**Background**

Our retail customers want a remote control humanoid toy robot for children from three years up. It should look like a small hero in white and blue, with a closed hand on one arm and a dummy blaster on the other. Children send it walking across the floor, pose it, and carry it about. We are a toy moulder with a hand assembly line.

**Goals**

- It glides, turns on the spot and appears to walk, its arms swinging with its steps. Top speed is 0.15 m/s.
- A child can pose arms and head by hand, and forcing them breaks nothing.
- It lights its eyes, plays sounds, and reacts to a hand held before its chest.
- A two-handed remote gives twenty commands, one key each, including stop. It works at 4 m, whichever way the robot faces.
- It plays for 1.5 hours on a charge.

**Constraints**

- Volume: 100,000 a year.
- Standing height with lowered arms: 300 to 400 mm. Robot mass: 1 kg at most.
- Remote: within 140 x 90 x 30 mm, powered by household cells.
- Charging: 5 V through a micro USB lead, whose plug body measures 10.6 x 8.5 mm.
- Use: indoors, dry, on hard floors. It must stand on a 10° slope with its arms in any pose.
- EN 71-1: a 90 N pull on anything over 6 mm that a child can grip, and 0.34 N·m of twist on the head. EN IEC 62115 for the electrics; the remote's cells must be out of a child's reach, and the screw of their cover must not get lost.
- Factory cost: 15 US dollars at most for robot and remote, packed.
- The line works with hand screwdrivers and has no ultrasonic welder. Changing screw sizes costs time at every station.

## Design

**What walking has to cost**

The brief asks for the look of walking. A robot that really lifts its feet must bring its weight over one sole. At the 1 kg limit, with the sole's inner edge some 27 mm from the ankle, that takes 10 N x 27 mm = 0.27 N·m in a sideways ankle joint. Each leg would then need several driven joints, and 15 dollars won't pay for them.

So the feet stay on the floor and roll. Each has its own motor. Both together make the robot glide, opposite directions turn it, and alternate pulses swing the legs. A single motor in the body would be cheaper still, but couldn't steer. These two motors are the only actuators.

I draw the robot 350 mm tall, the middle of the allowed range. That gives a foot about 100 mm long, enough for a motor and a gear train in line.

**The drive inside a foot**

A size 130 brushed motor turns 13,000 rpm at 3.7 V. With 24 mm tyres, 0.15 m/s needs about 120 rpm. Four stages of 32 to 10 teeth give 3.2⁴ = 104.9 to 1, and π x 24 mm x 13,000 / 104.9 / 60 = 0.156 m/s without load.

A worm would be shorter, but children push toys along the floor and a worm can't be driven backwards. Spur gears can. Equal stages let one compound gear serve three places.

Half the robot's estimated 825 g rests on each foot, about half of that on the driven axle. At a friction of 0.8 the tyres skid at 2 N x 0.8 x 12 mm = 0.02 N·m. The drive gives 0.048 N·m rated and 0.11 N·m at stall, so a robot against a wall spins its tyres.

The last mesh carries up to 18 N in a stall on a full cell, so it is 4 mm wide and the others 1.6 mm. Gears, gearbox and wheels are moulded acetal. The axle is 3 mm steel wire in plain moulded bores; ball bearings would add cost at these loads for nothing.

**Legs that swing and a body that stays upright**

Each leg turns on a 4 mm hip shaft and a 3 mm ankle pin, 135 mm apart. An acetal link 20 mm behind them completes a parallelogram, so the body stays upright over level soles.

A rocker in the pelvis has a ball in each thigh, which makes the legs swing against each other. One foot rolls while gear drag holds the other. The rolling foot can push 1.6 N at the floor, or 1.6 N x 135 mm = 0.22 N·m at the hip. Two springs on the rocker's tail bring the legs together for gliding; they are set for 1.5 times the moment with which the body's weight spreads them.

The swing is ±10°, a stride of 47 mm. The steel pin that carries both links also stops the legs, in slots of the thighs.

**Arms that swing, and give way**

Arm motors would add two drives and their wires. Instead a peg on each thigh lifts a pushrod, which rocks a crank at the shoulder. Both levers are 12 mm, so the arm swings as far as the leg, in the opposite sense.

A child will force that arm. Between crank and arm sits a spring-loaded clutch with 24 radial teeth, which clicks round in 15° steps. It slips at about 0.12 N·m greased; a 65 g arm with its weight 80 mm out needs 0.05 N·m. If the teeth run dry it takes 0.24 N·m, which puts about 0.24 N·m / 11 mm = 22 N into the pushrod, since it leans by 20° and shortens the lever. No wires enter the arm, so it needs no stop.

Elbows and neck hold by squeezed O-rings, at about 0.1 and 0.07 N·m. The neck stops at ±20° to save its four wires. Under the head's 0.34 N·m the stop lug takes 0.34 N·m / 14.3 mm = 24 N.

**Shells, colours and screws**

At 100,000 a year, moulded ABS pays for its tools. Every section of a limb is a pair of half shells with 1.8 mm walls, drafted away from one parting plane. Colours come from separate mouldings; only the silver pieces are sprayed.

Without a welder, the shells are screwed. Nearly all screws are 2.6 mm tapping screws, in lengths of 8 and 12 mm. Most trim is located by pegs or seats and bonded; the hip covers snap in, and the belly plate is screwed.

The carrying handle straddles the back cover and is screwed to the back. Its grip leaves 15 mm for a finger, where the wall behind the head is scooped out.

**Power, light and wires**

Charging by USB calls for a lithium cell: 3.7 V and 0.6 Ah, in a pouch under the screwed back cover. Playing for 1.5 hours allows 0.6 / 1.5 = 0.4 A on average. The opening for the charging plug is 11.2 x 8.7 mm.

Each motor's wires run up inside the leg and through windows in thigh and pelvis, which pass the 5.9 x 4.5 mm plug. Leads to the chest and back cover hang in service loops, so either can be lifted off; both unplug at the main board's front, with the chest open.

The remote's receiver sits behind the smoked visor, below the eyes. In the chest, black tubes separate the two infrared emitters from the receiver that sees a hand.

**Twenty keys for the price of one mat**

Twenty separate switches would mean twenty soldered parts, and key caps over them. One silicone mat carries all the keys, with carbon pills that close pads on the board. Channels under it let the air out. Two AA cells lie behind a door with two hooks and one captive M2.5 screw in a brass insert.

**Order of assembly**

Gearboxes come first. Each leg is stacked on its outer halves, with the motor lead laid in before the inner halves close it. The pelvis is built on the left leg, and the right leg slides on along the hip shaft.

The robot then stands up for its back and waist. Each arm's crank is laid into open half bearings and capped. The head hangs on the back's deck by its neck flanges, and the chest closes everything. For service, the back cover gives access to cell, speaker and switch; the chest opens with four screws.

**Check against the brief**

The model still has the shorter foot, the higher gear reduction, the single receiver for the remote, the slimmer handle and the tighter charging opening; the changes to them called for below aren't drawn yet.

- Height: met, 350.7 mm with lowered arms.
- Robot mass: met on the estimate of 825 g.
- Speed: to be tested. The 0.156 m/s is without load, so there is little in hand: a drag of 0.004 N·m at each axle, 4% of the stall torque, uses it up. Before release the speed under load must be worked out, and the gears' reduction lowered to suit.
- Run time: to be tested against the 0.4 A average.
- Walking, turning and arm swing: to be tested. There are no encoders, so a straight course depends on two equal motors. Their difference has to be measured and trimmed out in the controller.
- Posing without damage: to be tested, also with a dry clutch.
- Lights, sound and gesture: provided for, though the LEDs, the emitters and the chest's receiver aren't drawn; the sensing distance is to be tested.
- 10° slope: missed. The front idlers stand 76.7 mm before the driven axle. With the hips' play I estimate 9.7° in the normal pose and 7.4° with both arms straight out. A longer toe would cure that and spoil the foot, but it doesn't help uphill with the arms stretched back. Standing comes first, so before release the foot must grow at both ends, with the idlers farther forward and the driven axle farther back, by lengths to be worked out for the worst pose each way with the hips' play, then tested. Nor is it shown that the robot won't roll away: it has no brakes, and the slope pulls with 8.1 N x sin 10° = 1.4 N, or 0.008 N·m at each driven axle. The gears' drag must be measured against that, and a brake added if it is less.
- Commands: met, 20 keys.
- Remote at 4 m: missed from the side and from behind, and to be tested from every side. The receiver sees 70° to each side, so beyond that it depends on reflections from walls, and in the middle of a large room it may fail. That is the price of one receiver. Before release the head needs three, a third of a turn apart, the rear two above the ears and the handle, which would shade them: 3 x 140° = 420° closes the circle, for two more parts and their windows.
- Remote size: met, 120.2 x 75.7 x 25.4 mm over the keys. Household cells: met, two AA.
- Charging plug: it passes the opening with 0.6 and 0.2 mm to spare on nominal sizes; its socket isn't drawn yet. The 0.2 mm must also take the tolerances of back, cover and socket, so the opening has to get wider from front to back.
- 90 N pull: pulled upward, the handle's grip reaches at most about 38 MPa (90 N x 56 mm / 4 over 33 mm³), just under ABS's yield of about 40. That is too close, and a pull to the back bends it across its thinner side. Before release the handle needs a stouter section, worked out for both pulls; it will stand out further. Handle, head, arms, legs and trim are to be tested.
- Head twist: to be tested, at 24 N on the lug.
- EN IEC 62115: captive door screw provided; the rest is to be tested.
- Volume: served by moulding most of the made pieces.
- Assembly line: met, with no ultrasonic welding, and 2.6 x 8 mm screws but for four of 12 mm and the door's M2.5.
- Cost: not costed; robot and remote, packed, must be reckoned up against the 15 dollars before release. Two motors, plain bearings, one compound gear for three places and the single key mat serve it.

design.py (build123d, millimetres) builds the pieces and their assembly, and ends with product, the parts list, where each made piece names the folder of its shop programs. Its other words: bodies: what moves as one, the first standing still; joins: how the copies of a body hold; joints: a tree, each at 0 in the pose drawn; stops: copies that meet at the end of a range; loops: pins that close a linkage; couples: gears, screws, belts and cables; followers: pushed along until they touch; rolls: how it runs on the floor; springs: their two ends; cables: drawn only; order: each copy with the way it comes from, and how far; show: about six seconds of the product at work; along: threaded on before the wire is fixed; beside: lies by the product; yearly: how many are made in a year; spec: the ratings, loads, sizes and flows of such a product; drives: what moves each axis. Part 1 of 4:

FILE: design.py
"""Remote-controlled walking and gliding toy robot, with its handset. x is the robot's left, -y its front, z up.

Every link is a pair of moulded half shells, screwed together from the back or the inner side. Links are drawn about
their own parting plane, with heights counted from the floor; arm pieces about their joint. Paired links are the left ones.
"""

import math
from bisect import bisect
from functools import cache
from itertools import accumulate

from build123d import *


def tan(degrees):
    return math.tan(math.radians(degrees))


def polar(radius, degrees, centre=(0, 0)):
    return centre[0] + radius * math.cos(math.radians(degrees)), centre[1] + radius * math.sin(math.radians(degrees))


def both(points):
    """A whole outline from its half at positive u."""
    return [*points, *((-p[0], *p[1:]) for p in points[::-1] if p[0])]


def pairs(*points):
    return [(s * p[0], *p[1:]) for p in points for s in ((1, -1) if p[0] else (1,))]


def rect(u0, u1, v0, v1):
    return [(u0, v0), (u1, v0), (u1, v1), (u0, v1)]


# Moulding
WALL = 1.8
DRAFT, CORE_DRAFT = 1.5, 0.6  # degrees, outside and on bosses and ribs
PLAY = 0.2  # on the diameter of a moulded running fit
POST_D, PILOT, SCREW_HOLE = 5.2, 2.1, 2.9  # for 2.6 tapping screws
WELL_D, TOWER_D, WELL_FLOOR, SOCKET = 5.4, 8.2, 1.6, 1.2
PEG, LEAD_IN = 2.6, 0.6  # locating pegs of the trim; chamfers that guide a pin

# Axes
BODY_Y, WAIST_Y = -16, -4  # parting planes of head and chest, and of the waist
LEG_X, FOOT_X = 37, 42.5
SHOULDER_X, SHOULDER_Z = 86.5, 270.5
SPLAY, TWIST, UPPER_ARM = 24, 38, 47  # the upper arm leans out, and its elbow is turned in
SHOULDER_POSE, ELBOW_POSE = 7.5, {1: 61, -1: 85}  # behind plumb; bent from straight, left and right
ELBOW_RANGE, NECK_RANGE = (48, 88), 20  # the shoulders click all round
HIP, KNEE, ANKLE = (-4, 170), (1.5, 119), (-4, 35)  # y, z
HIP_PIN, LINK_OFFSET, SWING = 4, 20, 10  # the link that keeps the sole level lies behind the leg's pivots
LEVER = 12  # of the thigh's pushrod peg, its rocker funnel and the shoulder crank

# Head: rows are height, right, left, depth to the front, depth to the back, fullness
HEAD = [(279, -25, 25, 20.8, 17.5, (2.55, 2.3)), (298, -28, 28, 23, 21.5, (2.75, 2.3)), (308, -30, 30, 25, 25.5, (2.95, 2.2)), (318, -31, 31, 26.3, 28, (3.05, 2.2)), (347, -31, 31, 26.8, 28, (2.85, 2.2))]
CREST = [(-15, 290, 349.2, 28.9, 34, 2.3), (0, 290, 350, 29.5, 34, 2.3), (15, 290, 349.2, 28.9, 34, 2.3)]
CREST_OUTLINE = both([(7.6, 332.5), (13, 345.5), (13, 354)])
BROW = both([(6.7, 316), (6.7, 324), (4, 326.2)])
VISOR = both([(13.5, 294.5, 9), (20.3, 299.5, 8), (20.8, 318.3, 2)])
VISOR_SEAT = 12  # the visor's flange lies this far before the seam
EYE_COLUMNS, EYE_ROWS, EYE_DOT = (4.3, 7.6, 10.9, 14.2), (309, 311.3, 313.6), (2.2, 1.3)
EYE_SCREWS = pairs((12, 323.5))
RECEIVER_Z, RECEIVER_BACK, RECEIVER_LEADS = 301.3, 15.8, pairs((2.54, 306.8), (0, 306.8))  # its lens, its back before the seam, its holes in the board
MASK_SEAT, EYE_BOARD, LENS_SEAT = VISOR_SEAT - 1.5, 8.3, 8.7  # the lens lies this far before the mask's back
EAR_Z, EAR_D, EAR_SEAT, EAR_KNOB = 315.5, 25, 24.6, (-14.5, 307)
HEAD_SCREWS = pairs((15.5, 290.5, 4), (0, 335, 9))
NECK_D, NECK_FLANGE, DECK, NECK_LUG = 22, 27.6, 275, (5, 17)  # the lug's half width and reach
CORD, SQUEEZE = 1.5, 0.2  # O-rings give the friction: greased at the neck, 0.07 N m, and dry in each elbow, 0.1 N m

# Chest: rows are x, bottom, top, depth to the front, depth to the back, fullness
CHEST = [(0, 200, 295, 36.5, 38, (2.15, 2.9)), (18, 200, 295, 35.8, 38, (2.15, 2.9)), (33, 201, 295, 32.5, 36, (2.2, 2.9)), (45, 205, 293.5, 28.5, 32.5, (2.3, 2.9)), (54, 215, 288, 23.5, 27, (2.4, 2.8)), (61, 228, 279, 15, 19, (2.4, 2.6))]
CHEST_SIDE, CHEST_HEM, BACK_LAND = 56.5, 238, 35.3
CHEST_EDGE = both([(0, 225.3), (31, 225.3), (46, 230.5), (54, CHEST_HEM), (62, CHEST_HEM), (62, 190)])[::-1]
NECK_WELL = 31  # half the width between the shoulders
WELL = both([(NECK_WELL, DECK), (NECK_WELL + 4.5, 305)])
THROAT_SEAT, THROAT_PEGS = 17, pairs((6, 271))
LENS_Z, LENS_D, BEZEL_D, BEZEL_FACE = 248, 19, 28.5, 38.6
PORTS, PORT_D = pairs((20.4, 231.2), (0, 231.2)), 8
SENSOR_SCREWS, SENSOR_SEAT, SENSOR_BOARD = pairs((24, 242.5)), 25.5, 21
SLEEVE, SLEEVE_WALL, HOOD = 6.2, 1.1, (8.6, 5.8, 4.3)  # room round an emitter, and round the echo's receiver
CHEST_SCREWS = pairs((42, 284, 6), (34.6, 259.5, 10))
WAIST_LUGS, LUG_FRONT, LUG_BACK = pairs((37, 244.5)), -28, 8
MAIN_SCREWS, MAIN_BOARD = pairs((26, 254.5)), 24.6
COVER_SCREWS, COVER_POSTS, COVER_DEPTH = pairs((17.5, 244, 0)), pairs((16.5, 282.7, -10)), 19  # the upper two bite into posts that stand on the back
BACK_WINDOW = rect(-13.6, 13.6, 239.5, 251)  # the cover's plugs pass it, and a finger reaches the cell's
HANDLE_SCREWS, HANDLE_TOP, HANDLE_BAR = pairs((28, 268)), 310.5, 7.2
HANDLE_DEEP, HANDLE_SLIM = 7.5, 4.2  # at its screws and at the grip
FINGER_ROOM = 15  # under the grip, where the back's wall is scooped out behind the head
SPEAKER_Z = 267
SHAFT_D, CRANK_RIB = 12, 46
TAIL_X, TAIL_RIB, TAIL_OVER = 37.7, 1.4, 1.5  # the bearing of a crank's inner end: its middle, its ribs' thickness, and how far the shaft runs past that middle
CAP_X, CAP_SCREW, CAP_EAR = 51, 11, 2  # the cranks' bearing caps: middle, screws above and below the axis, ears
CAP_SCREWS = pairs((CAP_X, SHOULDER_Z + CAP_SCREW), (CAP_X, SHOULDER_Z - CAP_SCREW))

# Waist and pelvis: faceted bodies, as corner points (across, height, depth)
WAIST_FLOOR = 206
WAIST = {-1: pairs((38.5, 210, 0), (48, 235.5, 0), (35, 210.3, 19), (22, 210.4, 24), (41, 222, 26), (22, 222, 34), (43, 235.1, 26), (22, 235, 36)),
         1: pairs((38.5, 210, 0), (48, 235.5, 0), (33, 210.2, 13), (20, 210.3, 17), (41, 235.3, 13), (22, 235.2, 17))}
WAIST_SCREWS = pairs((33.5, 218.5, 12))
BELLY_SEAT, BELLY_SCREWS = -28, pairs((11, 213))
PELVIS_SIDE, PELVIS_NECK = 17.5, (-20, 12)
SKIRT = [(-25.5, 203.8, 0), (17, 203.8, 0), (-25.7, 184, 0), (20, 184, 0), (-24.5, 203.5, 24), (16, 203.5, 24), (-18, 203.3, 38), (10, 203.3, 38), (-7, 201.5, 46), (5, 201.5, 46), (-25, 184.3, 11), (19, 184.3, 11)]
CROTCH = [(-26.2, 182, 0), (-21.5, 163.5, 0), (-9, 159.8, 0), (18, 159.8, 0), (20, 182, 0), (-24, 192, 0), (18, 192, 0), (-25.8, 182, 10), (-21, 164, 7), (-16, 191, 15), (-15, 178, 15), (-9, 160.1, 15), (17.6, 160.1, 15), (19.5, 182, 15), (17, 191, 15)]
PELVIS_SCREWS = [(-15, 196, 12), (10.5, 196, 5), (-15, 175, 4)]
ROCKER, ROCKER_PIN = (HIP[0], HIP[1] + LEVER), 2.4
WIRE_WINDOW = rect(HIP[0] - 4, HIP[0] + 4, 160.1, 165.6)  # passes the motor's plug of 5.9 x 4.5
ROCKER_TAIL, SPRING_ENDS = 18, (1.5, 12)  # the centring springs lie across the tail, from its pad to a seat in each half
CENTRING_SPRING = 1, 7, SPRING_ENDS[1] - SPRING_ENDS[0]  # wire, outside, fitted length

# Shoulder pod, drawn along the upper arm: rows are height, inside, outside, depth to the front and back, fullness
POD = [(-30, -19, 18.5, 17, 17, 2.2), (-18, -24, 22.5, 19.5, 19.5, 2.2), (-5, -28, 27.5, 22, 22, 2.2), (26, -28.5, 28, 22, 22, 2.2)]
POD_HEM = [(-40, -27), (-2, -27), (3, -21), (12, -18), (40, -17), (40, -40), (-40, -40)]
POD_PLATE = [(15.5, 11.5, 2), (36, 17.8), (36, -7.5), (18.5, -5.5, 2), (15.5, -2.7, 2)]
POD_FACE = CHEST_SIDE + 0.8 - SHOULDER_X
CAP, CAP_D, CAP_SEAT, STEM = (0, 1.5), 16, 19.8, 4
POD_SCREWS = [(-3, 17.5, 4), (18, 1, 4)]
ARM_NECK, BULKHEAD = polar(9.6, TWIST), 14.8  # the upper arm's square neck, and the wall that it stands in

# Shoulder clutch, along the crank from the pod's centre
CRANK_FACE, CRANK_PIN = CRANK_RIB - 0.3 - SHOULDER_X, 4
CLUTCH_SEAT, CLUTCH_MESH, CLUTCH_BACK, CRANK_END = -22.5, -19.5, -16.5, -4.5
CLUTCH_D, CLUTCH_TEETH, TOOTH_HIGH, HEXAGON, JOURNAL = 20, 24, 0.9, 8, 7
CRANK_FLANGE, TONGUE = 18, (4, 12.6)  # the width and reach of the disc's tongues
CLUTCH_SPRING = 0.8, 9, CRANK_END - CLUTCH_BACK  # wire, outside, fitted length; its 14.5 N let the arm click at 0.12 N m greased, and 0.24 N m if it runs dry

# Elbow and forearm: rows are length, right, left, depth down, depth up, fullness
KNUCKLE_R, KNUCKLE_W = 10.5, 10
ELBOW_PEG, ELBOW_FLOOR, LUG_R, LUG_W = 7, 8.5, 2, 6.8
ARM_SCREWS = [(0, 20, 4)]
FOREARM = [(-63, -22, 22, 26.5, 17.5, 2.3), (-40, -24, 24, 27.5, 21.5, 2.3), (-24, -23.5, 23.5, 26.5, 22, 2.3), (-8, -20.5, 20.5, 22.5, 17, 2.4), (7, -16.5, 16.5, 16.5, 11, 2.6)]
WRIST, WRIST_NECK = -60, 8
FOREARM_SCREWS = pairs((13, -27, 5), (0, -44, 8))
FIST_STEPS = [(-15, -24.5, 29.5, 2.2), (-22, -41, 28, 2.1), (-40, -48.5, 26.5, 2)]  # armour on the left forearm: from, to, out, edge radius
CUFF_X, CUFF_D = -2, 41
BARRELS = [(-10, 19, -72.5), (9, 11, -71.5)]  # x, diameter, muzzle
FIST_SCREWS = [(-72, 0, 4)]

# Leg: rows are height, front, back, width inward, width outward, fullness
THIGH = [(108, -14, 14, 13, 13, 3.2), (127, -16.2, 16, 13.5, 13.5, 3.2), (134, -17.3, 18, 14, 14, 3.1), (142, -18.7, 22, 16.5, 16.5, 3), (153, -19.8, 25, 18.2, 18.2, 3), (166, -20.5, 26, 19.3, 19, 3), (197.5, -19.5, 23, 20, 17.5, (3, 2.7))]
THIGH_SIDE, HIP_LAND = LEG_X - PELVIS_SIDE - 0.4, 9
HIP_COVER = both([(6, 163.5), (12.2, 170), (12.2, 185), (10.3, 189), (5.5, 191.8)])
HOOK_Y, HOOK_Z, HOOK_THICK, BARB, LEDGE = HIP_COVER[1][0], (172.5, 178.5), 1.2, 0.6, 0.55  # two hooks hold the cover, and a blade in its seam frees them
THIGH_SCREWS = [(8, 185, 0), (7, 159.5, 4)]
SHIN = [(42, -15, 28, 30.5, 35, (6, 3.4)), (56, -15, 29, 29, 36, (6, 3.4)), (68, -15, 29, 27, 35, (5.5, 3)), (80, -14, 28, 24.5, 31.5, (5, 2.8)), (92, -13, 26, 21, 25.5, (4.5, 2.7)), (102, -12, 22, 17, 19, (4, 2.8)), (112, -12, 18, 14, 14, 3.5)]
CALF = [(50, -6, 21, 37, 37, 2.6), (62, -9, 25, 42.5, 42.5, 2.5), (74, -9, 25.5, 39.5, 39.5, 2.4), (90, -7, 23.5, 29, 29, 2.3), (104, -4, 18, 15, 15, 2.2)]
KNEE_COLLAR = [(-15, 132, 0), (-14.5, 110, 0), (-8, 100, 0), (17, 113, 0), (18, 132, 0), (-14.3, 132, 7), (-13.8, 110, 7), (-8, 132, 12), (-6, 108, 12), (16, 114, 12), (17, 132, 12)]
KNEE_RIM = [(-30, 126.5), (-10.5, 126.5), (-6, 130.5), (0, 132.5), (13, 132.5), (19, 128), (30, 128), (30, 150), (-30, 150)]
GUARD = [(-8, 81, 0), (-17, 73, 0), (-23, 44, 0), (0, 44, 0), (0, 81, 0), (-7, 80, 4), (-15.5, 72, 6), (-20, 44, 8), (-8, 44, 12), (-6, 72, 8)]
GUARD_CAP = [(-30, 77.5), (-21, 77.5), (-11, 85.5), (-11, 92), (-30, 92)]
KNEE_SIDE, KNEE_DISC, KNEE_KEY, DISC_PEGS = 16, 24, (-8.5, 114.5), 8.4
SHIN_FLOOR, SHIN_SCREWS = 44.8, [(-19, 64, 4), (19, 78, 4), (*KNEE, 0)]
ANKLE_BLOCK, ANKLE_SIDE = [(-19, 54), (-21, 41.5, 3), (-9, 29.6, 4), (1, 29.6, 4), (9, 37.5), (10, 42.6), (24, 42.6, 2.6), (23, 54)], 13
PIN, LINK_THICK, LINK_WIDE, LINK_KNEE = 3, 3, 5.6, 9
BALL_X, BALL = 30, 4  # ends of the rocker
PUSHROD_X, PUSHROD_BENDS = (12.2, 39.2), (46, 82)  # its inner faces, and its two bends along the rod
PUSHROD_WIDE, PUSHROD_WEB, PUSHROD_EYE = (4, 6), (3.3, 7), 8  # flange, in the pelvis and above it; thickness and depth of the web
HIP_SHAFT = LEG_X + HIP_LAND + 0.15  # from the middle to under its head
HIP_HEAD, HIP_TAIL, HIP_GROOVE, LINK_PIN, LINK_POINT = (7, 1.3), 2.2, (3.2, 0.7), 86, (2.6, 1.5)
LINK_PIN_PROFILE = [(r, s * (LINK_PIN / 2 - back)) for s in (-1, 1) for r, back in [(0, 0), (LINK_POINT[0] / 2, 0), (HIP_PIN / 2, LINK_POINT[1])][::-s]]

# Foot
FOOT = [(3, -49, 51.5, 31.5, 31.5, 3.4), (16, -49.5, 52, 32, 32, 3.4), (25, -47, 50, 32, 32, 3.3), (34, -41.5, 43.5, 30.5, 30.5, 3.3), (39, -35, 38.5, 28.3, 28.3, 3.3), (44, -27, 32, 23.5, 23.5, 3.3)]
FOOT_TOP, LOUVRE = 42.2, [(-6, 11.5), (-1.5, 28), (17, 27), (14, 11.5)]
INSTEP = [(-1, -24), (16, -24.5), (15, -37), (5, -42.7), (-1, -43)]  # the raised panel on each half, from above
SOLE = [(2, -49.3, 51.8, 31.85, 31.85, 3.4), (18, -49.8, 52.3, 32.3, 32.3, 3.4)]
SOLE_Z, SOLE_RIM = 2.5, [(-60, 15.5), (-29, 15.5), (-24, 9.5), (14, 9.5), (18, 7.5), (60, 7.5)]
HEEL, HEEL_PEGS = [(20.5, 26), (30.5, 29.5), (43, 16), (42.5, 7.8), (18.4, 7.8), (16.5, 10)], [(23, 18.5), (33, 13)]
HEEL_PARTING, TOE_SCREW = 30.4, (-41, 14, 9)
FOOT_SCREWS = [TOE_SCREW, (35, 32.8, 9)]
SOLE_SCREWS, SOLE_SEAT = pairs((23.3, -23), (23.3, 15)), 5

# Drive in each foot
MODULE, PINION, WHEEL_GEAR, SHIFT = 0.5, 10, 32, 0.35  # the pinions are shifted out and the wheels in
GEAR_WIDE, LAST_WIDE, GEAR_STEP, FIRST_GEAR = 1.6, 4, 2, 3  # the last mesh bears the stall, 18 N
AXLE, TRAIN_SLOPE = (35, 12), 6
CENTRES = [polar(k * MODULE * (PINION + WHEEL_GEAR) / 2, 180 - TRAIN_SLOPE, AXLE) for k in range(5)]  # axle, three pins, motor
CASE = [(-22.6, 4.9, 3), (6, 4.6), (45.4, 0.7, 10), (45.4, 28.3, 8), (-22.6, 28.3, 3)]
CASE_WALL, CASE_WIDE, CASE_SCREWS, CASE_PEGS = 1.5, 15, [(-13.5, 23.8), (-13.5, 9.2), (19.9, 23.9)], [(-19.3, 20), (26.2, 24.6)]
TYRE_D, HUB_D, WHEEL_X, WHEEL_WIDE, STRETCH = 24, 19, 17, 6, 0.2
RIM = [(0, 0), (0, 2.2), (0.6, 2.5), (0.6, 3.5), (0, 3.8), (0, WHEEL_WIDE)]  # over the hub, across: a ridge keeps the tyre on
IDLER, IDLER_X, IDLER_AXLE = (-41.7, 4.5), 6, 30
MOTOR_D, MOTOR_FLATS, MOTOR_LONG = 20.1, 15.1, 25

# Handset, lying keys up
HANDSET = both([(24.5, 31.2), (29, 37), (47.8, 34.7), (53.3, 20.8), (56.6, 10.3), (60.1, -28.5), (52.6, -37.8), (32.6, -38.7), (22.1, -33.3)])
HANDSET_DEPTH, HANDSET_AT, HANDSET_TURN = {1: 9, -1: 14.8}, (-160, -55), 15
HANDSET_SCREWS = pairs((34, 30.2, 0), (51, -29, 0))
PANEL, PANEL_SEAT, KEY_TOP = both([(43, 26), (44.7, -19.8), (39.4, -26)]), 7.2, 10.6
CLUSTER, LAMP = (25.9, 9.3), (0, 22.8)
ARROW_UP, ARROW_SIDE = both([(5.8, 7.2), (10, 10.8), (8.5, 13.4)]), [(7.3, 5), (11.8, 8.8), (15.1, 6.5), (15.1, -6.5), (11.8, -8.8), (7.3, -5)]
KEYS = [[(s * CLUSTER[0] + t * u, CLUSTER[1] + t * v) for u, v in key] for s in (1, -1) for t, key in ((1, rect(-4.5, 4.5, -4, 4)), (1, ARROW_UP), (-1, ARROW_UP), (1, ARROW_SIDE), (-1, ARROW_SIDE))]
KEYS += [both([(7.2, 11.6), (8.3, 14.5), (6.2, 18.2)]), both([(0, -0.2), (7.3, 3.9), (6.5, 8.3)]), both([(6, -11.8), (8, -8.6), (7, -6.7)])]
KEYS += [rect(x - 5.8, x + 5.8, y - 2.7, y + 2.7) for x, y in pairs((22.7, -9.4), (0, -17.8), (15.3, -17.8), (30.6, -17.8))]
KEY_CENTRES = [tuple(round((min(c) + max(c)) / 2, 1) for c in zip(*key)) for key in KEYS]
SKIRT_WIDE, SKIRT_THICK, KEY_TRAVEL, PILL = 1, 0.5, 0.4, (4, 0.5)  # about 2 N a key in silicone of 40 Shore A
VENT, VENT_COLUMNS, VENT_ROWS = (1, 0.3), (-CLUSTER[0], 0, CLUSTER[0]), (CLUSTER[1] - 2, KEY_CENTRES[-1][1])  # width, depth and places of the air channels under the mat
BOARD, KEY_BOARD, MAT, MAT_PEGS = 1.6, 3, 1, pairs((46.8, -6))
BAY_Y, BAY_LONG, BAY_WIDE, CELL_PITCH, CELL_Z, CELL_LONG = -3, 58, 30, 14.8, -5.8, 50.3  # for two AA cells
CONTACT, DOOR, DOOR_END, DOOR_SCREW, DOOR_SEAT = 0.4, 1.6, 39.5, (35, BAY_Y), 10.8
DOOR_HOOKS, HOOK_WIDE, HOOK_REACH = (BAY_Y - 8, BAY_Y + 8), 6, 2.5
RETAINER, INSERT, INSERT_SEAT = (5, 0.5), (3.5, 4), DOOR_SEAT - 0.9  # outside and length of the captive screw's washer and of its M2.5 insert
CONTACTS = [(s * (BAY_LONG - CONTACT) / 2, BAY_Y + t * CELL_PITCH / 2) for s in (1, -1) for t in (1, -1)]
CELL_SPRING = 0.45, 5, BAY_LONG - 2 * CONTACT - CELL_LONG  # wire, outside, fitted length
CONTACT_WIDE = 11
CONTACT_OUTLINE = both([(1, KEY_BOARD + BOARD - 0.5), (1, 1.4), (CONTACT_WIDE / 2, 1.4, 1), (CONTACT_WIDE / 2, CELL_Z - 5.2, 2)])

# Circuit boards: outline, and where their sockets and soldered leads lie
MAIN_NOTCH = (0, 13, 247.5)  # from, to and top of the notch that the cover's plugs and leads pass
MAIN_OUTLINE = [(-29.7, 240.5), (MAIN_NOTCH[0], 240.5), (MAIN_NOTCH[0], MAIN_NOTCH[2] - 1), (MAIN_NOTCH[0] + 1, MAIN_NOTCH[2]), (MAIN_NOTCH[1] - 1, MAIN_NOTCH[2]), (MAIN_NOTCH[1], MAIN_NOTCH[2] - 1), (MAIN_NOTCH[1], 240.5), *rect(-29.7, 29.7, 240.5, 270)[1:]]
SOCKETS = {"left motor": ("PH", 2, -16.5, 266.5, 1), "right motor": ("PH", 2, -24.5, 266.5, 1), "sensor": ("PH", 6, -2, 266.5, 1), "eye": ("PH", 4, 12.5, 266.5, 1),
           "power": ("XH", 3, -19, 244.5, 1), "speaker": ("PH", 2, 22, 244.2, 1), "cell": ("XH", 2, -5, 245, -1)}  # series, ways, x, z, on the front or the back
JST = {"PH": (2, 0.95, 2.25, 6, 8), "XH": (2.5, 1.2, 2.85, 7, 9.8)}  # pitch, end, half width, height, height when plugged
EYE_OUTLINE, EYE_LEADS = both([(12, 293.5), (19, 302), (19, 317), (16, 327.3)]), (0, 320)
SENSOR_OUTLINE, SENSOR_LEADS = both([(25, 226.6), (28, 238), (28, 246.5), (19, 256.6)]), (-11, 254.2)
SWITCH_OUTLINE, SWITCH_BOARD, SWITCH_SCREWS = rect(-13.1, 13.1, 232.4, 251.4), 9, pairs((9.6, 236))
SWITCH_Z, SWITCH_PINS, CHARGE_LAMP = 243.2, 4.7, (10, 243.2)
POWER_LEADS = (-5, 249.4)
KEY_OUTLINE = both([(45, 27), (50, -2), (50, -10), (44.5, -25.5)])
CELL, CELL_PAD, PAD_OUTLINE = (37, 25, 8), 1, rect(-16, 16, -11, 11)  # pouch cell 802535 on foam tape
POUCH_Z, POUCH_ROOM, POUCH_RIB = 266, 1, 6  # its place, the room all round it, and the height of the ribs that fence it in

# ---------------------------------------------------------------- modelling aids
FRONT, BACK = Vector(0, -1, 0), Vector(0, 1, 0)  # the way a half leaves its parting plane
LEFT, RIGHT = Vector(1, 0, 0), Vector(-1, 0, 0)
UP, DOWN = Vector(0, 0, 1), Vector(0, 0, -1)
FORMED = []  # which mould half forms each feature, noted as a piece is built; the mould programs read it


def spot(pull, u, v, w=0):
    """The point w along the pull; u and v are the two other axes in the order x, y, z."""
    return Vector((0, u, v) if pull.X else (u, 0, v) if pull.Y else (u, v, 0)) + pull * w


def outline(pull, points, w, grow=0, radius=0):
    """A polygon at height w, grown all round, its corners rounded."""
    corners = [Vector(*p[:2]) for p in points]
    turn = math.copysign(1, sum(a.cross(b).Z for a, b in zip(corners, corners[1:] + corners[:1])))
    lift, ends, edges = lambda p: spot(pull, p.X, p.Y, w), [], []
    for k, p in enumerate(corners):
        a, b = (p - corners[k - 1]).normalized(), (corners[(k + 1) % len(corners)] - p).normalized()
        na, nb = (Vector(d.Y, -d.X) * turn for d in (a, b))
        mitre, r = (na + nb) / (1 + na.dot(nb)), points[k][2] if len(points[k]) > 2 else radius
        r *= math.copysign(1, a.cross(b).Z * turn)
        centre = p - mitre * r
        ends.append([centre + n * (r + grow) for n in (na, (na + nb).normalized(), nb)] if r else [p + mitre * grow])
    for k, end in enumerate(ends):
        if len(end) > 1:
            edges.append(Edge.make_three_point_arc(*map(lift, end)))
        edges.append(Edge.make_line(lift(end[-1]), lift(ends[(k + 1) % len(ends)][0])))
    return Wire(edges)


def tiers(pull, points, steps, radius=0):
    """A solid through one outline at several heights: steps are (w, grown by)."""
    return Solid.make_loft([outline(pull, points, w, grow, radius) for w, grow in steps], ruled=True)


def prism(pull, points, w0, w1, draft=0, radius=0, true_at=None):
    """An outline drawn from w0 to w1. It narrows along the pull by the draft, and has its size at w0 or true_at."""
    if not draft:
        return Solid.extrude(Face(outline(pull, points, w0, 0, radius)), pull * (w1 - w0))
    return tiers(pull, points, [(w, ((w0 if true_at is None else true_at) - w) * tan(draft)) for w in (w0, w1)], radius)


def pocket(pull, points, floor, inset=0, draft=1, radius=0):
    """What a recess takes out of a body, from its floor outward."""
    return tiers(pull, points, [(floor - inset, inset), (70, inset + (70 - floor) * tan(draft))], radius)


def block(pull, points, high, inset=0, draft=1, radius=0):
    """A drafted block that stands on the parting plane."""
    return tiers(pull, points, [(0, -inset), (high - inset, -inset - (high - inset) * tan(draft))], radius)


def turned(pull, profile, at=(0, 0)):
    """A profile of (radius, w) revolved about the pull."""
    return Solid.revolve(Face(Wire.make_polygon([spot(pull, at[0] + r, at[1], w) for r, w in profile])), 360, Axis(spot(pull, *at[:2]), pull))


def rod(pull, at, d, w0, w1, draft=0):
    """A pin of diameter d at w0, narrowing along the pull by the draft."""
    return turned(pull, [(0, w0), (d / 2, w0), (d / 2 - (w1 - w0) * tan(draft), w1), (0, w1)], at)


def boss(pull, at, d, hole, w0, w1=48):
    """A cored boss that runs from its free end at w0 up to the wall."""
    return turned(pull, [(hole / 2, w0), (d / 2, w0), (d / 2 + (w1 - w0) * tan(CORE_DRAFT), w1), (hole / 2 - (w1 - w0) * tan(CORE_DRAFT), w1)], at)


def lead_in(pull, at, d, mouth, way):
    """The chamfer at the mouth of a hole that opens that way along the pull."""
    return turned(pull, [(0, mouth - way * (LEAD_IN + 0.2)), (d / 2 - 0.2, mouth - way * (LEAD_IN + 0.2)), (d / 2 + LEAD_IN + 0.2, mouth + way * 0.2), (0, mouth + way * 0.2)], at)


def rib(pull, a, b, w0=0, thick=1.1, w1=50):
    """A rib from a to b that runs from its free edge at w0 up to the wall."""
    side = Vector(b[1] - a[1], a[0] - b[0]).normalized() * (thick / 2)
    return prism(pull, [(p[0] + s * side.X, p[1] + s * side.Y) for p, s in ((a, 1), (b, 1), (b, -1), (a, -1))], w0, w1, -CORE_DRAFT)


def past(point, normal):
    """All that lies beyond a plane."""
    plane = Plane(point, z_dir=normal)
    return Solid.make_box(1000, 1000, 500, plane.shift_origin(plane.from_local_coords((-500, -500))))


def trim(pull, point, normal, inset=0):
    """All beyond a face that stands on the parting plane and leans by the draft."""
    normal = Vector(normal).normalized()
    return past(Vector(point) - normal * inset, normal + pull * tan(1))


def one(shapes):
    """The solids that a boolean leaves, as one shape."""
    solids = [s for shape in (shapes if isinstance(shapes, list) else [shapes]) for s in shape.solids()]
    return solids[0] if len(solids) == 1 else Compound(solids)


def joined(first, *rest):
    return one(first.fuse(*rest))


def less(first, *rest):
    return one(first.cut(*rest)) if rest else first


def common(first, *rest):
    for other in rest:
        first = one(first.intersect(other))
    return first


def pebble(points, radius, inset=0):
    """A faceted body with rounded edges: the hull of balls of that radius."""
    with BuildPart(mode=Mode.PRIVATE) as hull:
        ConvexPolyhedron(points)
    return one(hull.part.solid().offset_3d([], radius - inset, tolerance=1e-6, kind=Kind.ARC))


def facets(pull, points, radius, inset=0):
    """The half of a pebble that stands on the parting plane. Points are (u, v, w)."""
    return less(pebble([spot(pull, u, v, w or -0.3) for u, v, w in points], radius, inset), past((0, 0, 0), -pull))


def arch(place, t, a0, a1, high, n, slope, fuller):
    """Half a section at t: from a1 over its height to a0. n: 2 an ellipse, 3 full, 6 nearly square."""
    a, half = (a0 + a1) / 2, (a1 - a0) / 2
    lean = min(slope * high, 0.6 * half)
    turns = [k * math.pi / 120 for k in range(121)]
    powers = [2 / n / (fuller if k < 60 else 1) for k in range(121)]
    rise = [math.sin(q) ** p if 0 < q < 3.14 else 0 for q, p in zip(turns, powers)]
    fine = [(a + (half - lean * r) * math.copysign(abs(math.cos(q)) ** p, math.cos(q)), high * r) for q, r, p in zip(turns, rise, powers)]
    run = [0, *accumulate(math.dist(p, q) for p, q in zip(fine, fine[1:]))]
    spots = [(bisect(run, s := run[-1] * k / 12) - 1, s) for k in range(1, 12)]
    points = [fine[0], *([p + (q - p) * (s - run[i]) / (run[i + 1] - run[i]) for p, q in zip(fine[i], fine[i + 1])] for i, s in spots), fine[-1]]
    ways = [place(0, -lean, way * high).normalized() * (run[-1] / 12) for way in (1, -1)]
    return Edge.make_spline([place(t, *p) for p in points], ways, parameters=list(range(13)), scale=False)


def dome(row, depth):
    t, a0, a1, high, n = row
    a = (a0 + a1) / 2
    return [(t + depth * (1 - math.sqrt(1 - f * f)), a + (a0 - a) * f, a + (a1 - a) * f, high * f, n) for f in (0.09, 0.2, 0.3, 0.4, 0.5, 0.6, 0.7, 0.8, 0.87, 0.93, 0.97, 0.99, 1)]


def even(rows, count):
    """Rows at even steps, on curves that pass through the given ones and never overshoot them."""
    steps = [math.hypot(b[0] - a[0], max(abs(v - u) for u, v in zip(a[1:4], b[1:4]))) for a, b in zip(rows, rows[1:])]
    rates = [[(v - u) / h for u, v in zip(a, b)] for a, b, h in zip(rows, rows[1:], steps)]
    slopes = [rates[0], *([2 * p * q / (p + q) if p * q > 0 else 0 for p, q in zip(a, b)] for a, b in zip(rates, rates[1:])), rates[-1]]
    out = []
    for i in range(count):
        s, k = i * sum(steps) / (count - 1), 0
        while k < len(steps) - 1 and s > steps[k]:
            s, k = s - steps[k], k + 1
        t, h = s / steps[k], steps[k]
        out.append([(1 + 2 * t) * (1 - t) ** 2 * a + t * (1 - t) ** 2 * h * p + t * t * (3 - 2 * t) * b + t * t * (t - 1) * h * q for a, b, p, q in zip(rows[k], rows[k + 1], slopes[k], slopes[k + 1])])
    return out


def half(rows, pull, inset=0, start=0, end=0, along="v", count=14, fuller=1):
    """Half a sculpted body on its parting plane, through rows (along, across from, across to, height toward minus, height toward plus, n).
    start, end: depth of a dome that closes that end inside the first or last row. inset: how far under the skin it lies. fuller: n times that on the far side."""
    plus = sum(pull) > 0
    place = (lambda t, a, w: spot(pull, a, t, w)) if along == "v" else (lambda t, a, w: spot(pull, t, a, w))
    rows = [(*r[:3], r[3 + plus], r[5][plus] if isinstance(r[5], tuple) else r[5]) for r in rows]
    near = lambda k: (rows[max(k - 1, 0)], rows[min(k + 1, len(rows) - 1)])
    steep = lambda k, i: math.hypot(1, (near(k)[1][i] - near(k)[0][i]) / (near(k)[1][0] - near(k)[0][0]))
    rows = [(r[0], r[1] + inset * steep(k, 1), r[2] - inset * steep(k, 2), r[3] - inset * steep(k, 3), r[4]) for k, r in enumerate(rows)]
    for way, depth in ((1, start), (-1, end)):
        first, *rest = rows[::way]
        rows = ((dome((first[0] + way * inset, *first[1:]), way * (depth - inset)) if depth else [first]) + rest)[::way]
    rows = even(rows, count)
    skin = Shell.make_loft([Wire([arch(place, *r, tan(DRAFT) * min(max(steep(k, 1), steep(k, 2)), 4), fuller)]) for k, r in enumerate(rows)]).face()
    rails, caps = (ShapeList(e for e in skin.edges() if (abs((e @ 0.5).dot(pull)) < 1e-4) == flat) for flat in (True, False))
    chords = [Edge.make_line(e @ 0, e @ 1) for e in caps]
    return Solid(Shell([skin, Face(Wire([*rails, *chords])), *(Face(Wire(pair)) for pair in zip(caps, chords))]))


def hollow(body, pull, *leave):
    """Shells the half, and leaves its bosses and ribs standing."""
    add(less(body(pull, WALL), *leave), mode=Mode.SUBTRACT)
    FORMED.append(("shell", (body, pull)))


def sink(*tools):
    """Recesses and openings that are formed from the outside."""
    add(list(tools), mode=Mode.SUBTRACT)
    FORMED.extend(("cavity", tool) for tool in tools)


def notch(*tools):
    """Seats and openings that are formed from the inside."""
    add(list(tools), mode=Mode.SUBTRACT)
    FORMED.extend(("core", tool) for tool in tools)


def pierce(*tools):
    """Plain windows through the wall."""
    add(list(tools), mode=Mode.SUBTRACT)


def bore(*tools):
    """Blind holes that pins of the cavity form, though they reach past the parting."""
    add(list(tools), mode=Mode.SUBTRACT)
    FORMED.extend(("pin", tool) for tool in tools)


def side_core(way, *tools):
    """Holes across the pull, formed by a slide that draws out that way."""
    add(list(tools), mode=Mode.SUBTRACT)
    FORMED.extend(("slide", (tool, way)) for tool in tools)


def relief(body, pull, high, *shapes):
    """Raises (or, with a negative height, sinks) panels on the skin."""
    if high > 0:
        add([less(common(shape, body(pull, -high)), body(pull, WALL * 0.3)) for shape in shapes])
    else:
        add([less(shape, body(pull, -high)) for shape in shapes], mode=Mode.SUBTRACT)


def posts(pull, screws):
    """The bosses that screws bite into. A screw is (u, v, how far its boss ends short of the parting)."""
    return [boss(pull, s, POST_D, PILOT, s[2]) for s in screws]


def towers(pull, screws):
    return [rod(pull, s, TOWER_D + 2 * s[2] * tan(1), -1, 55, -1) for s in screws]


def wells(pull, screws):
    """Screw wells, each with a spigot socket that locates the boss of the other half."""
    add([rod(pull, s, TOWER_D - 0.3, -s[2] - SOCKET, 1, -1.2) for s in screws])
    for s in screws:
        seat, socket = WELL_FLOOR - s[2], POST_D / 2 + 0.1
        FORMED.append(("pin", rod(pull, s, WELL_D + 0.8, seat - 0.5, 70, -CORE_DRAFT)))
    pierce(*(turned(pull, [(0, -s[2] - 2), (socket + 0.2, -s[2] - 2), (socket, -s[2]), (SCREW_HOLE / 2, -s[2]), (SCREW_HOLE / 2, WELL_FLOOR - s[2]),
                           (WELL_D / 2, WELL_FLOOR - s[2]), (WELL_D / 2 + (60 + s[2]) * tan(CORE_DRAFT), 60), (0, 60)], s) for s in screws))


def pilots(pull, places, top, depth=7.4):
    """Pilot holes for screws that come from the outside."""
    tools = [rod(pull, p, PILOT - 0.15, top - depth, top + 1, -CORE_DRAFT) for p in places]
    pierce(*tools)
    FORMED.extend(("pin", rod(pull, p, PILOT + 1, top - depth - 0.4, top + 30, -CORE_DRAFT)) for p in places)


def standing(way, at):
    """A place with its z along that way."""
    return Location(Plane(Vector(at), z_dir=way))


def sunk(pull, screws):
    """The places of the screws in a half's wells."""
    return [standing(pull, spot(pull, s[0], s[1], WELL_FLOOR - s[2])) for s in screws]


def other_hand(piece):
    """The piece mirrored from left to right."""
    FORMED.append(("mirror", Plane.YZ))
    with BuildPart() as mirrored:
        add(mirror(piece, Plane.YZ, mode=Mode.PRIVATE))
    return mirrored.part


# ---------------------------------------------------------------- head
@cache
def head_body(pull, inset=0):
    skull = half(HEAD, pull, inset, start=14, end=25, count=24)
    crest = common(half(CREST, pull, inset, along="u", count=4), block(pull, CREST_OUTLINE, 32 if pull == FRONT else 10, inset, 2))
    neck = less(rod(UP, (0, 0), NECK_D - 2 * inset, DECK - WALL - 2.2 - inset, 290), past((0, 0, 0), -pull))
    return joined(skull, crest, neck)


def head_half(pull, bosses):
    """What face and back have in common: skull, crest, neck journal between two flanges, ear seats."""
    with BuildPart(mode=Mode.PRIVATE) as shell:
        add(head_body(pull))
        relief(crest_body, pull, 0.7, prism(pull, both([(3.6, 342), (4.6, 354)]), 0, 30 if pull == FRONT else 8.5, 2))
        hollow(head_body, pull, *bosses, *(rib(pull, (s * (EAR_SEAT - 0.55), 292), (s * (EAR_SEAT - 0.55), 340), thick=1.3) for s in (1, -1)))
        for low in (DECK - WALL - 2.2, DECK + 0.25):
            add(less(turned(UP, [(NECK_D / 2 - 1, low), (NECK_FLANGE / 2, low + 0.2), (NECK_FLANGE / 2, low + 1.6), (NECK_D / 2 - 1, low + 1.9)]), past((0, 0, 0), -pull)))
        notch(*(common(rod(way, (0, EAR_Z), EAR_D + PLAY, EAR_SEAT - 1, 36), past(way * (EAR_SEAT - 0.16), way - pull * tan(0.7))) for way in (LEFT, RIGHT)))
        notch(*(rod(way, (0, EAR_Z + s * 8.4), PEG + PLAY, EAR_SEAT - 2, EAR_SEAT + 0.1) for way in (LEFT, RIGHT) for s in (1, -1)))
    return shell.part


def crest_body(pull, inset=0):
    return half(CREST, pull, inset, along="u", count=4)


@cache
def make_head_front():
    with BuildPart() as face:
        add(head_half(FRONT, posts(FRONT, HEAD_SCREWS) + [boss(FRONT, s, POST_D, PILOT, VISOR_SEAT + 1.5) for s in EYE_SCREWS]))
        relief(head_body, FRONT, 0.5, prism(FRONT, BROW, 23, 30, 2))
        pierce(prism(FRONT, VISOR, VISOR_SEAT + 1, 32))
    return face.part


@cache
def make_head_back():
    with BuildPart() as back:
        add(head_half(BACK, towers(BACK, HEAD_SCREWS)))
        wells(BACK, HEAD_SCREWS)
        add(prism(BACK, rect(-NECK_LUG[0], NECK_LUG[0], DECK - WALL - 2.15, DECK - WALL - 0.4), 9.6, NECK_LUG[1], CORE_DRAFT))  # stop lug that saves the wires
    return back.part


@cache
def visor_body(pull, inset=0):
    skull = Pos(0, VISOR_SEAT, 0) * half(HEAD, pull, 0.5 + inset * 0.8, start=14, end=25, count=24)
    return common(tiers(pull, VISOR, [(0, -0.1 - inset * 0.7), (20, -0.45 - inset * 0.7)]), skull)


@cache
def make_visor():
    with BuildPart() as visor:
        add(visor_body(FRONT))
        hollow(visor_body, FRONT)
        add(prism(FRONT, both([(16, 317.6), (16, 327.3, 3)]), 0, 1.5))
        pierce(*(rod(FRONT, s, SCREW_HOLE, -1, 3) for s in EYE_SCREWS))
    return visor.part


def eye_dots(grow, w0):
    places = pairs(*((x, z) for x in EYE_COLUMNS for z in EYE_ROWS))
    return [prism(FRONT, rect(x - EYE_DOT[0] / 2 - grow, x + EYE_DOT[0] / 2 + grow, z - EYE_DOT[1] / 2 - grow, z + EYE_DOT[1] / 2 + grow), w0, LENS_SEAT + 6, 1, true_at=LENS_SEAT + 2) for x, z in places]


@cache
def mask_body(pull, inset=0):
    skull = Pos(0, MASK_SEAT, 0) * half(HEAD, pull, 2.15 + inset * 0.65, start=14, end=25, count=24)
    return common(tiers(pull, [(x, z, max(r, 3.6)) for x, z, r in VISOR], [(0, -1.55 - inset * 0.65), (20, -1.9 - inset * 0.65)]), skull)


@cache
def make_eye_mask():
    """A black face behind the smoked visor, with a hole for each dot of the eyes and a window in which the receiver's lens sees the handset 70 degrees to each side and 60 up."""
    with BuildPart() as mask:
        add(mask_body(FRONT))
        add(prism(FRONT, both([(13, 294.8, 4), (21, 300, 4), (21, 318, 2), (16, 327.3, 3)]), 0, VISOR_SEAT - MASK_SEAT))
        hollow(mask_body, FRONT, rib(FRONT, (0, 307.6), (0, 318), LENS_SEAT, 1.2))
        add([rod(FRONT, p, POST_D, EYE_BOARD - MASK_SEAT, 0.5, -DRAFT) for p in EYE_SCREWS])
        pierce(*eye_dots(0, LENS_SEAT - 2), prism(FRONT, rect(-11, 11, RECEIVER_Z - 3.2, RECEIVER_Z + 5.4), 4, 16, radius=2), *(rod(FRONT, s, SCREW_HOLE + 0.2, -6, 3, 1) for s in EYE_SCREWS))
    return mask.part


@cache
def make_eye_lens():
    """Red light pipes that end flush with the mask."""
    with BuildPart() as lens:
        add(prism(FRONT, rect(-15.8, 15.8, EYE_ROWS[0] - 1.1, EYE_ROWS[-1] + 1.1), LENS_SEAT - 1.2, LENS_SEAT))
        add(common(Compound(eye_dots(-0.05, LENS_SEAT)), mask_body(FRONT)))
    return lens.part


@cache
def make_left_ear():
    """A headset cup with its microphone boom; two pegs locate it in the helmet's seam."""
    centre, r = (0, EAR_Z), EAR_D / 2
    boom = [(-6, 313), (-3, 304.3), (EAR_KNOB[0] + 0.6, EAR_KNOB[1] - 3.7), (EAR_KNOB[0] - 0.6, EAR_KNOB[1] + 3.5)]
    with BuildPart() as ear:
        with BuildSketch(Plane.XZ):
            with BuildLine():
                Polyline((32.6, EAR_Z + 7), (32.1, EAR_Z + 7.6), (32.6, EAR_Z + 8.4), (32.4, EAR_Z + 9.3), (29.6, EAR_Z + r - 0.1), (EAR_SEAT, EAR_Z + r), (EAR_SEAT, EAR_Z))
                Line((EAR_SEAT, EAR_Z), (34.8, EAR_Z))
                TangentArc((34.8, EAR_Z), (32.6, EAR_Z + 7), tangent=(0, 1))
            make_face()
        revolve(axis=Axis((0, 0, EAR_Z), (1, 0, 0)))
        helmet = joined(half(HEAD, FRONT, -0.15, start=14, end=25, count=24), rod(LEFT, EAR_KNOB, 12, 17, 27.6))  # the boom lies on it, and its knob stands free
        add(less(joined(prism(LEFT, boom, EAR_SEAT, 31.4, 3), turned(LEFT, [(0, EAR_SEAT), (4.6, EAR_SEAT), (4.45, 31.2), (4.1, 31.6), (3.5, 31.6), (3.3, 32.3), (0, 32.5)], EAR_KNOB)), helmet))
        FORMED.append(("core", common(joined(tiers(LEFT, boom, [(18, 0.3), (31, 0.3)]), rod(LEFT, EAR_KNOB, 9.8, 18, 31)), helmet)))
        notch(turned(LEFT, [(0, EAR_SEAT - 1), (r - 1.6, EAR_SEAT - 1), (r - 1.8, 28.8), (8.2, 30.6), (0, 32.6)], centre), rod(LEFT, EAR_KNOB, 5.2, 26, 30.3, DRAFT))
        add([rod(LEFT, (0, EAR_Z + s * 8.4), PEG, EAR_SEAT - 1.6, 31.2, -CORE_DRAFT) for s in (1, -1)])
    return ear.part


def make_right_ear():
    return other_hand(make_left_ear())


# ---------------------------------------------------------------- torso
@cache
def chest_skin(pull, inset=0):
    return half([(-r[0], *r[1:]) for r in CHEST[:0:-1]] + CHEST, pull, inset, along="u", count=17)


@cache
def chest_body(pull, inset=0):
    flats = [trim(pull, (s * CHEST_SIDE, 0, 0), (s, 0, 0), inset) for s in (1, -1)]
    if pull == BACK:
        return less(chest_skin(pull, inset), *flats, past((0, BACK_LAND - inset, 0), pull), tiers(pull, WELL, [(-1, inset), (45, inset + 46 * tan(CORE_DRAFT) * (1 if inset else -1))]))
    throat = pocket(pull, both([(9.4, 259.5), (12.3, 268.3), (19, 272), (22, 280)]), THROAT_SEAT, inset, 7)
    bezel = turned(pull, [(0, 2), (BEZEL_D / 2 + 0.9 - inset, 2), (BEZEL_D / 2 - inset, BEZEL_FACE - 1.6 - inset / 2), (BEZEL_D / 2 - 1.6 - inset / 2, BEZEL_FACE - inset), (0, BEZEL_FACE - inset)], (0, LENS_Z))
    return joined(less(chest_skin(pull, inset), *flats, tiers(pull, WELL, [(-1, inset), (45, inset + 46 * tan(1))]), throat), bezel)


def shoulder_bearings():
    """For each crank a rib between the two screw towers, a rib beside its lever, and the two posts of its cap, which webs tie to that rib and the side wall."""
    x = CRANK_RIB + 0.75
    webs = [rib(BACK, (math.copysign(a, u), z), (math.copysign(b, u), z), CAP_EAR + 0.5, 1.4) for u, z in CAP_SCREWS for a, b in ((x, CAP_X - 2), (CAP_X + 2, CHEST_SIDE))]
    tails = [rib(BACK, *((s * TAIL_X, z) for _, z, _ in CHEST_SCREWS[::2]), thick=TAIL_RIB) for s in (1, -1)]
    return webs + tails + [boss(BACK, p, POST_D, PILOT, CAP_EAR) for p in CAP_SCREWS] + [rib(BACK, (s * x, 254), (s * x, 296), thick=1.4) for s in (1, -1)]


def chest_seats():
    """Half bearings for the shoulder cranks and the neck."""
    notch(*(rod(way, (0, SHOULDER_Z), SHAFT_D + PLAY, TAIL_X - TAIL_OVER, CHEST_SIDE + 0.5) for way in (LEFT, RIGHT)), rod(UP, (0, 0), NECK_D + 2 * CORD * (1 - SQUEEZE), DECK - 3, DECK + 1))


def shoulder_strips(pull):
    """The bead that runs over each shoulder."""
    relief(chest_skin, pull, 0.7, *(prism(pull, rect(s * 41.6, s * 44.4, 280.5, 300), 0, 26, CORE_DRAFT) for s in (1, -1)))


@cache
def make_chest():
    """Two spigots guide it into the waist."""
    spigot = BODY_Y - LUG_FRONT - WALL - 1.5
    with BuildPart() as chest:
        add(chest_body(FRONT))
        shoulder_strips(FRONT)
        relief(chest_skin, FRONT, 0.8, *(prism(FRONT, [(s * x, z) for x, z in ((10.5, 222), (33, 222), (25.5, 237.5), (14.5, 237.5), (10.5, 234))], 24, 38, 3) for s in (1, -1)))
        relief(chest_skin, FRONT, 0.8, prism(FRONT, both([(4.2, 226.2), (7.2, 229.8), (5.8, 236)]), 24, 38, 3), *(prism(FRONT, rect(s * 13, s * 21.6, LENS_Z - 2.4, LENS_Z + 3.4), 33, 38, 3, 1.8) for s in (1, -1)))  # rims of the middle port and the slots
        hollow(chest_body, FRONT, *posts(FRONT, CHEST_SCREWS),
               *(less(boss(FRONT, p, POST_D, PILOT, spigot), turned(FRONT, [(POST_D / 2 - LEAD_IN, spigot), (POST_D, spigot), (POST_D, spigot + POST_D / 2 + LEAD_IN)], p)) for p in WAIST_LUGS),
               *(boss(FRONT, p, POST_D, PILOT, SENSOR_SEAT) for p in SENSOR_SCREWS),
               *(rib(FRONT, (s * TAIL_X, 263.3), (s * TAIL_X, 279), thick=TAIL_RIB) for s in (1, -1)))  # bear the cranks' inner ends, and keep the pushrods on their pins
        sink(prism(FRONT, CHEST_EDGE, 0, 45, -1))
        chest_seats()
        pierce(rod(FRONT, (0, LENS_Z), LENS_D + PLAY, 30, 42), *(rod(FRONT, p, PORT_D, 27, 42) for p in PORTS))
        pierce(*(prism(FRONT, rect(s * 15.6, s * 20.6, LENS_Z - 1.4, LENS_Z + 2.4), 28, 42, radius=1) for s in (1, -1)))
        pierce(*(rod(FRONT, p, PEG + 0.1, 14, 20) for p in THROAT_PEGS))
    return chest.part

@cache
def make_back():
    """The rear half of the chest"""
    stop = polar(math.hypot(*NECK_LUG), 90 - NECK_RANGE - math.degrees(math.atan2(*NECK_LUG)))[0] + 1.5
    scoop, face = HANDLE_TOP - HANDLE_BAR - FINGER_ROOM, BACK_LAND + 0.1
    land = both([(25, 230, 4), (25, 250), (32.5, 256), (32.5, 268), (29.5, 274), (24, 293, 10), (12, 297.5, 1.2), (10.5, scoop, 5)])
    x, z = (size / 2 + POUCH_ROOM + 0.6 for size in CELL[:2])
    fence = [((-12, -z), (x, -z)), ((x, -z - 0.6), (x, z - 4)), ((-11, z), (11, z)), ((-x, z - 4), (-x, -2))]  # open at the corner where the cell's leads leave
    with BuildPart() as back:
        add(chest_body(BACK))
        shoulder_strips(BACK)
        hollow(chest_body, BACK, *towers(BACK, CHEST_SCREWS), *shoulder_bearings(),
               *(boss(BACK, p, POST_D, PILOT, LUG_BACK - BODY_Y) for p in WAIST_LUGS),
               *(boss(BACK, p, POST_D, PILOT, MAIN_BOARD) for p in MAIN_SCREWS),
               *(rod(BACK, p, POST_D, BACK_LAND - 8.6, 45, -CORE_DRAFT) for p in COVER_SCREWS + HANDLE_SCREWS),
               *(rib(BACK, (s * stop, DECK - WALL - 2.2), (s * stop, DECK - 1.2), 11, 2.9) for s in (1, -1)))
        FORMED.append(("core", prism(BACK, WELL, -1, BACK_LAND - 0.9, CORE_DRAFT)))
        sink(trim(BACK, (0, 0, CHEST_HEM), (0, 0, -1)))
        add(prism(BACK, land, BACK_LAND - WALL - 0.1, BACK_LAND + 0.1))
        FORMED.append(("core", prism(BACK, rect(-26, 26, 229, CHEST_HEM + 1.5), 0, BACK_LAND - 0.9, CORE_DRAFT)))
        add(prism(BACK, rect(-5.6, 5.6, 230.2, 231.9), BACK_LAND, BACK_LAND + SWITCH_BOARD - 3, 1))  # with the cover it leaves 11.2 x 8.7 for a micro USB plug of 10.6 x 8.5
        wells(BACK, CHEST_SCREWS)
        chest_seats()
        add([rib(FRONT, (a[0], POUCH_Z + a[1]), (b[0], POUCH_Z + b[1]), -face - POUCH_RIB, w1=0.3 - face) for a, b in fence])
        add([rod(FRONT, p, POST_D - 0.1, p[2] - face, 0.3 - face, -CORE_DRAFT) for p in COVER_POSTS])
        pilots(BACK, COVER_SCREWS + HANDLE_SCREWS, face)
        pilots(BACK, COVER_POSTS, face - COVER_POSTS[0][2], 9.4)
        pierce(prism(BACK, BACK_WINDOW, 30, 40, radius=2))
    return back.part


@cache
def make_bearing_cap():
    """It shuts a crank into the back's half bearings, and takes a pull on the arm from the crank's lever. Its ears lie between the back's rib and side wall"""
    bore, long, wide = (SHAFT_D + PLAY) / 2, CAP_X - CRANK_RIB, 3.3
    arch = lambda r, low: [(low, -r - 0.1), (-r, -r, r - 0.1), (-r, r, r - 0.1), (low, r + 0.1)]
    with BuildPart() as cap:
        add(common(prism(LEFT, arch(bore + WALL, CAP_EAR), -long, long), tiers(FRONT, rect(-long, wide, -20, 20), [(-CAP_EAR, 0), (10, -0.13)])))
        notch(prism(FRONT, rect(-long - 1, -wide, -20, 20), -CAP_EAR - 1, 0.1))
        add(prism(FRONT, rect(-wide, wide, -CAP_SCREW - 2.8, CAP_SCREW + 2.8), -CAP_EAR, 0, radius=2.8))
        notch(prism(LEFT, arch(bore, CAP_EAR + 1), -long - 1, long))
        pierce(*(rod(FRONT, (0, s * CAP_SCREW), SCREW_HOLE, -CAP_EAR - 1, 1) for s in (1, -1)))
    return cap.part


@cache
def make_chest_lens():
    with BuildPart() as lens:
        with BuildSketch(Plane.XZ):
            with BuildLine():
                Polyline((LENS_D / 2 - 0.1, 3), (LENS_D / 2, 1.2), (LENS_D / 2 + 1.6, 1.2), (LENS_D / 2 + 1.6, 0), (LENS_D / 2 - 1.3, 0), (LENS_D / 2 - 1.4, 2))
                TangentArc((0, 4.2), (LENS_D / 2 - 1.4, 2), tangent=(1, 0))
                Line((0, 4.2), (0, 5.6))
                TangentArc((0, 5.6), (LENS_D / 2 - 0.1, 3), tangent=(1, 0))
            make_face()
        revolve()
        FORMED.append(("core", rod(UP, (0, 0), LENS_D - 1.8, -1, 2.4)))
        FORMED.append(("core", turned(UP, [(0, 0), (8.4, 0), (8.4, 2.5), (5, 4.1), (0, 4.9)])))
    return lens.part


@cache
def make_sensor_holder():
    """Black tubes that run from the board's face into the chest's ports keep the two infrared emitters and the receiver apart; its ring holds the chest lens in."""
    lens_back, foot = BEZEL_FACE - WALL - 1.2 - SENSOR_SEAT + 1.5, SENSOR_BOARD - SENSOR_SEAT + 1.5
    hood = rect(-HOOD[0] / 2, HOOD[0] / 2, PORTS[2][1] - HOOD[1] / 2, PORTS[2][1] + HOOD[1] / 2)
    with BuildPart() as holder:
        add(prism(FRONT, both([(25.5, 226.8, 3), (28, 246, 3), (11, 253, 3), (6, 258.8, 3)]), 0, 1.5, 1))
        add(rod(FRONT, (0, LENS_Z), LENS_D + 2.4, 1, lens_back, CORE_DRAFT))
        add([rod(FRONT, p, PORT_D - 0.2, 1, 9.6 if p[0] else 9.3, CORE_DRAFT) for p in PORTS])
        add([rod(FRONT, p, POST_D, foot, 0.5, -CORE_DRAFT) for p in SENSOR_SCREWS] + [rod(FRONT, p, SLEEVE + 2 * SLEEVE_WALL, foot, 0.5, -CORE_DRAFT) for p in PORTS[:2]])
        add(prism(FRONT, rect(*(hood[k][i] + s * SLEEVE_WALL for i in (0, 1) for k, s in ((0, -1), (2, 1)))), foot, foot + HOOD[2] + 1.3, radius=1.5))
        notch(rod(FRONT, (0, LENS_Z), LENS_D - 0.2, -1, lens_back + 0.5, CORE_DRAFT), *(rod(FRONT, p, 5.6, -1, 10, CORE_DRAFT) for p in PORTS))
        notch(prism(FRONT, hood, foot - 0.5, foot + HOOD[2], CORE_DRAFT, 0.5), *(rod(FRONT, p, SLEEVE, foot - 0.5, -0.5, CORE_DRAFT) for p in PORTS[:2]))
        pierce(*(rod(FRONT, p, SCREW_HOLE, -6, 3) for p in SENSOR_SCREWS))
    return holder.part


@cache
def throat_body(pull, inset=0):
    upper = facets(pull, pairs((12.5, 279.5, 0), (17.5, 275.2, 0), (6.5, 266.5, 0), (15.5, 274.5, 3), (10, 271, 6), (7, 266.5, 5)), 2, inset)
    lower = facets(pull, pairs((10, 269.5, 0), (7.6, 262.6, 0), (8.9, 267.6, 8.6), (7.1, 262.8, 10.4)), 2.05, inset)
    return less(joined(upper, lower), rod(pull, (0, LENS_Z), BEZEL_D + 1.6 + 2 * inset, -1, 20, -CORE_DRAFT))


@cache
def make_throat():
    with BuildPart() as throat:
        add(throat_body(FRONT))
        hollow(throat_body, FRONT, *(rod(FRONT, p, PEG + 0.2, -1, 12, -1) for p in THROAT_PEGS))
        add([rod(FRONT, p, PEG, -1.8, 1) for p in THROAT_PEGS])
    return throat.part


@cache
def collar_body(pull, inset=0):
    plan = both([(30, -17, 2.6), (NECK_WELL - 0.6, 8), (26, 24, 6), (12, 31, 6)])
    dish = [(0, -1), (19.6 + inset, -1), (20 + inset, 3.2 - inset), (23 + inset, 6.5 - inset), (28.3 + inset, 16), (29.5 + inset, 26), (0, 26)]
    slope = past((0, -17 + inset, 3.5 - inset), (0, -1, 0.62))
    return less(block(pull, plan, 19, inset), less(turned(pull, dish), past((0, 0, 0), FRONT)), prism(FRONT, both(dish[1:-1]), 0, 30), slope, past((0, 14, 19 - inset), (0, 0.5, 1)))


@cache
def make_collar():
    with BuildPart() as collar:
        add(collar_body(UP))
        hollow(collar_body, UP)
        notch(common(past((0, 0, 0), (0, -tan(1.2), -1)), block(UP, rect(-32, 32, -19, 1), 1)))  # passes over the chest's deck
    return collar.part


def waist_skin(pull, inset=0):
    return facets(pull, WAIST[round(pull.Y)], 4, inset)


def belt(pull):
    relief(waist_skin, pull, 0.7, *(prism(pull, rect(s * a, s * b, 208.2, 212.6), 0, 30, CORE_DRAFT) for s in (1, -1) for a, b in ((30.2, 36), (37, 50))))


@cache
def waist_body(pull, inset=0):
    deep = WAIST_Y - LUG_FRONT if pull == FRONT else LUG_BACK - WAIST_Y
    body = joined(waist_skin(pull, inset), block(pull, rect(-44.9, 44.9, 228, 256), deep, inset),
                  *(less(rod(way, (0, 223), d - 2 * inset, 40, out - inset, 8), past((0, 0, 0), -pull)) for way in (LEFT, RIGHT) for d, out in ((13, 49.4), (9.4, 50.4))[:1 if inset else 2]))
    if pull == BACK:
        return body
    seat = both([(24, 196), (29.4, 205.5), (29.4, 213.4), (21.4, 217.5), (21.4, 226), (30.5, 226), (30.5, 260)])
    return less(body, pocket(pull, seat, WAIST_Y - BELLY_SEAT, inset))


def waist_openings(pull):
    """The open top, the holes for the back's screws and the chest's spigots, and the slot that traps the pelvis."""
    sink(trim(pull, (0, 0, 249.5), (0, 0, 1)))
    reach = abs(PELVIS_NECK[pull == BACK] - WAIST_Y)
    notch(prism(pull, rect(-PELVIS_SIDE - 0.3, PELVIS_SIDE + 0.3, WAIST_FLOOR - 1, WAIST_FLOOR + 3), -1, reach + 0.15, CORE_DRAFT))
    pierce(*(rod(pull, p, SCREW_HOLE if pull == BACK else POST_D + 0.3, 5, 30) for p in WAIST_LUGS))


@cache
def make_waist_front():
    with BuildPart() as waist:
        add(waist_body(FRONT))
        belt(FRONT)
        hollow(waist_body, FRONT, *posts(FRONT, WAIST_SCREWS))
        waist_openings(FRONT)
        pierce(prism(FRONT, rect(-16, 16, 236, 255), 15, 30, radius=3), *(rod(FRONT, p, SCREW_HOLE, 15, 30) for p in BELLY_SCREWS))
    return waist.part
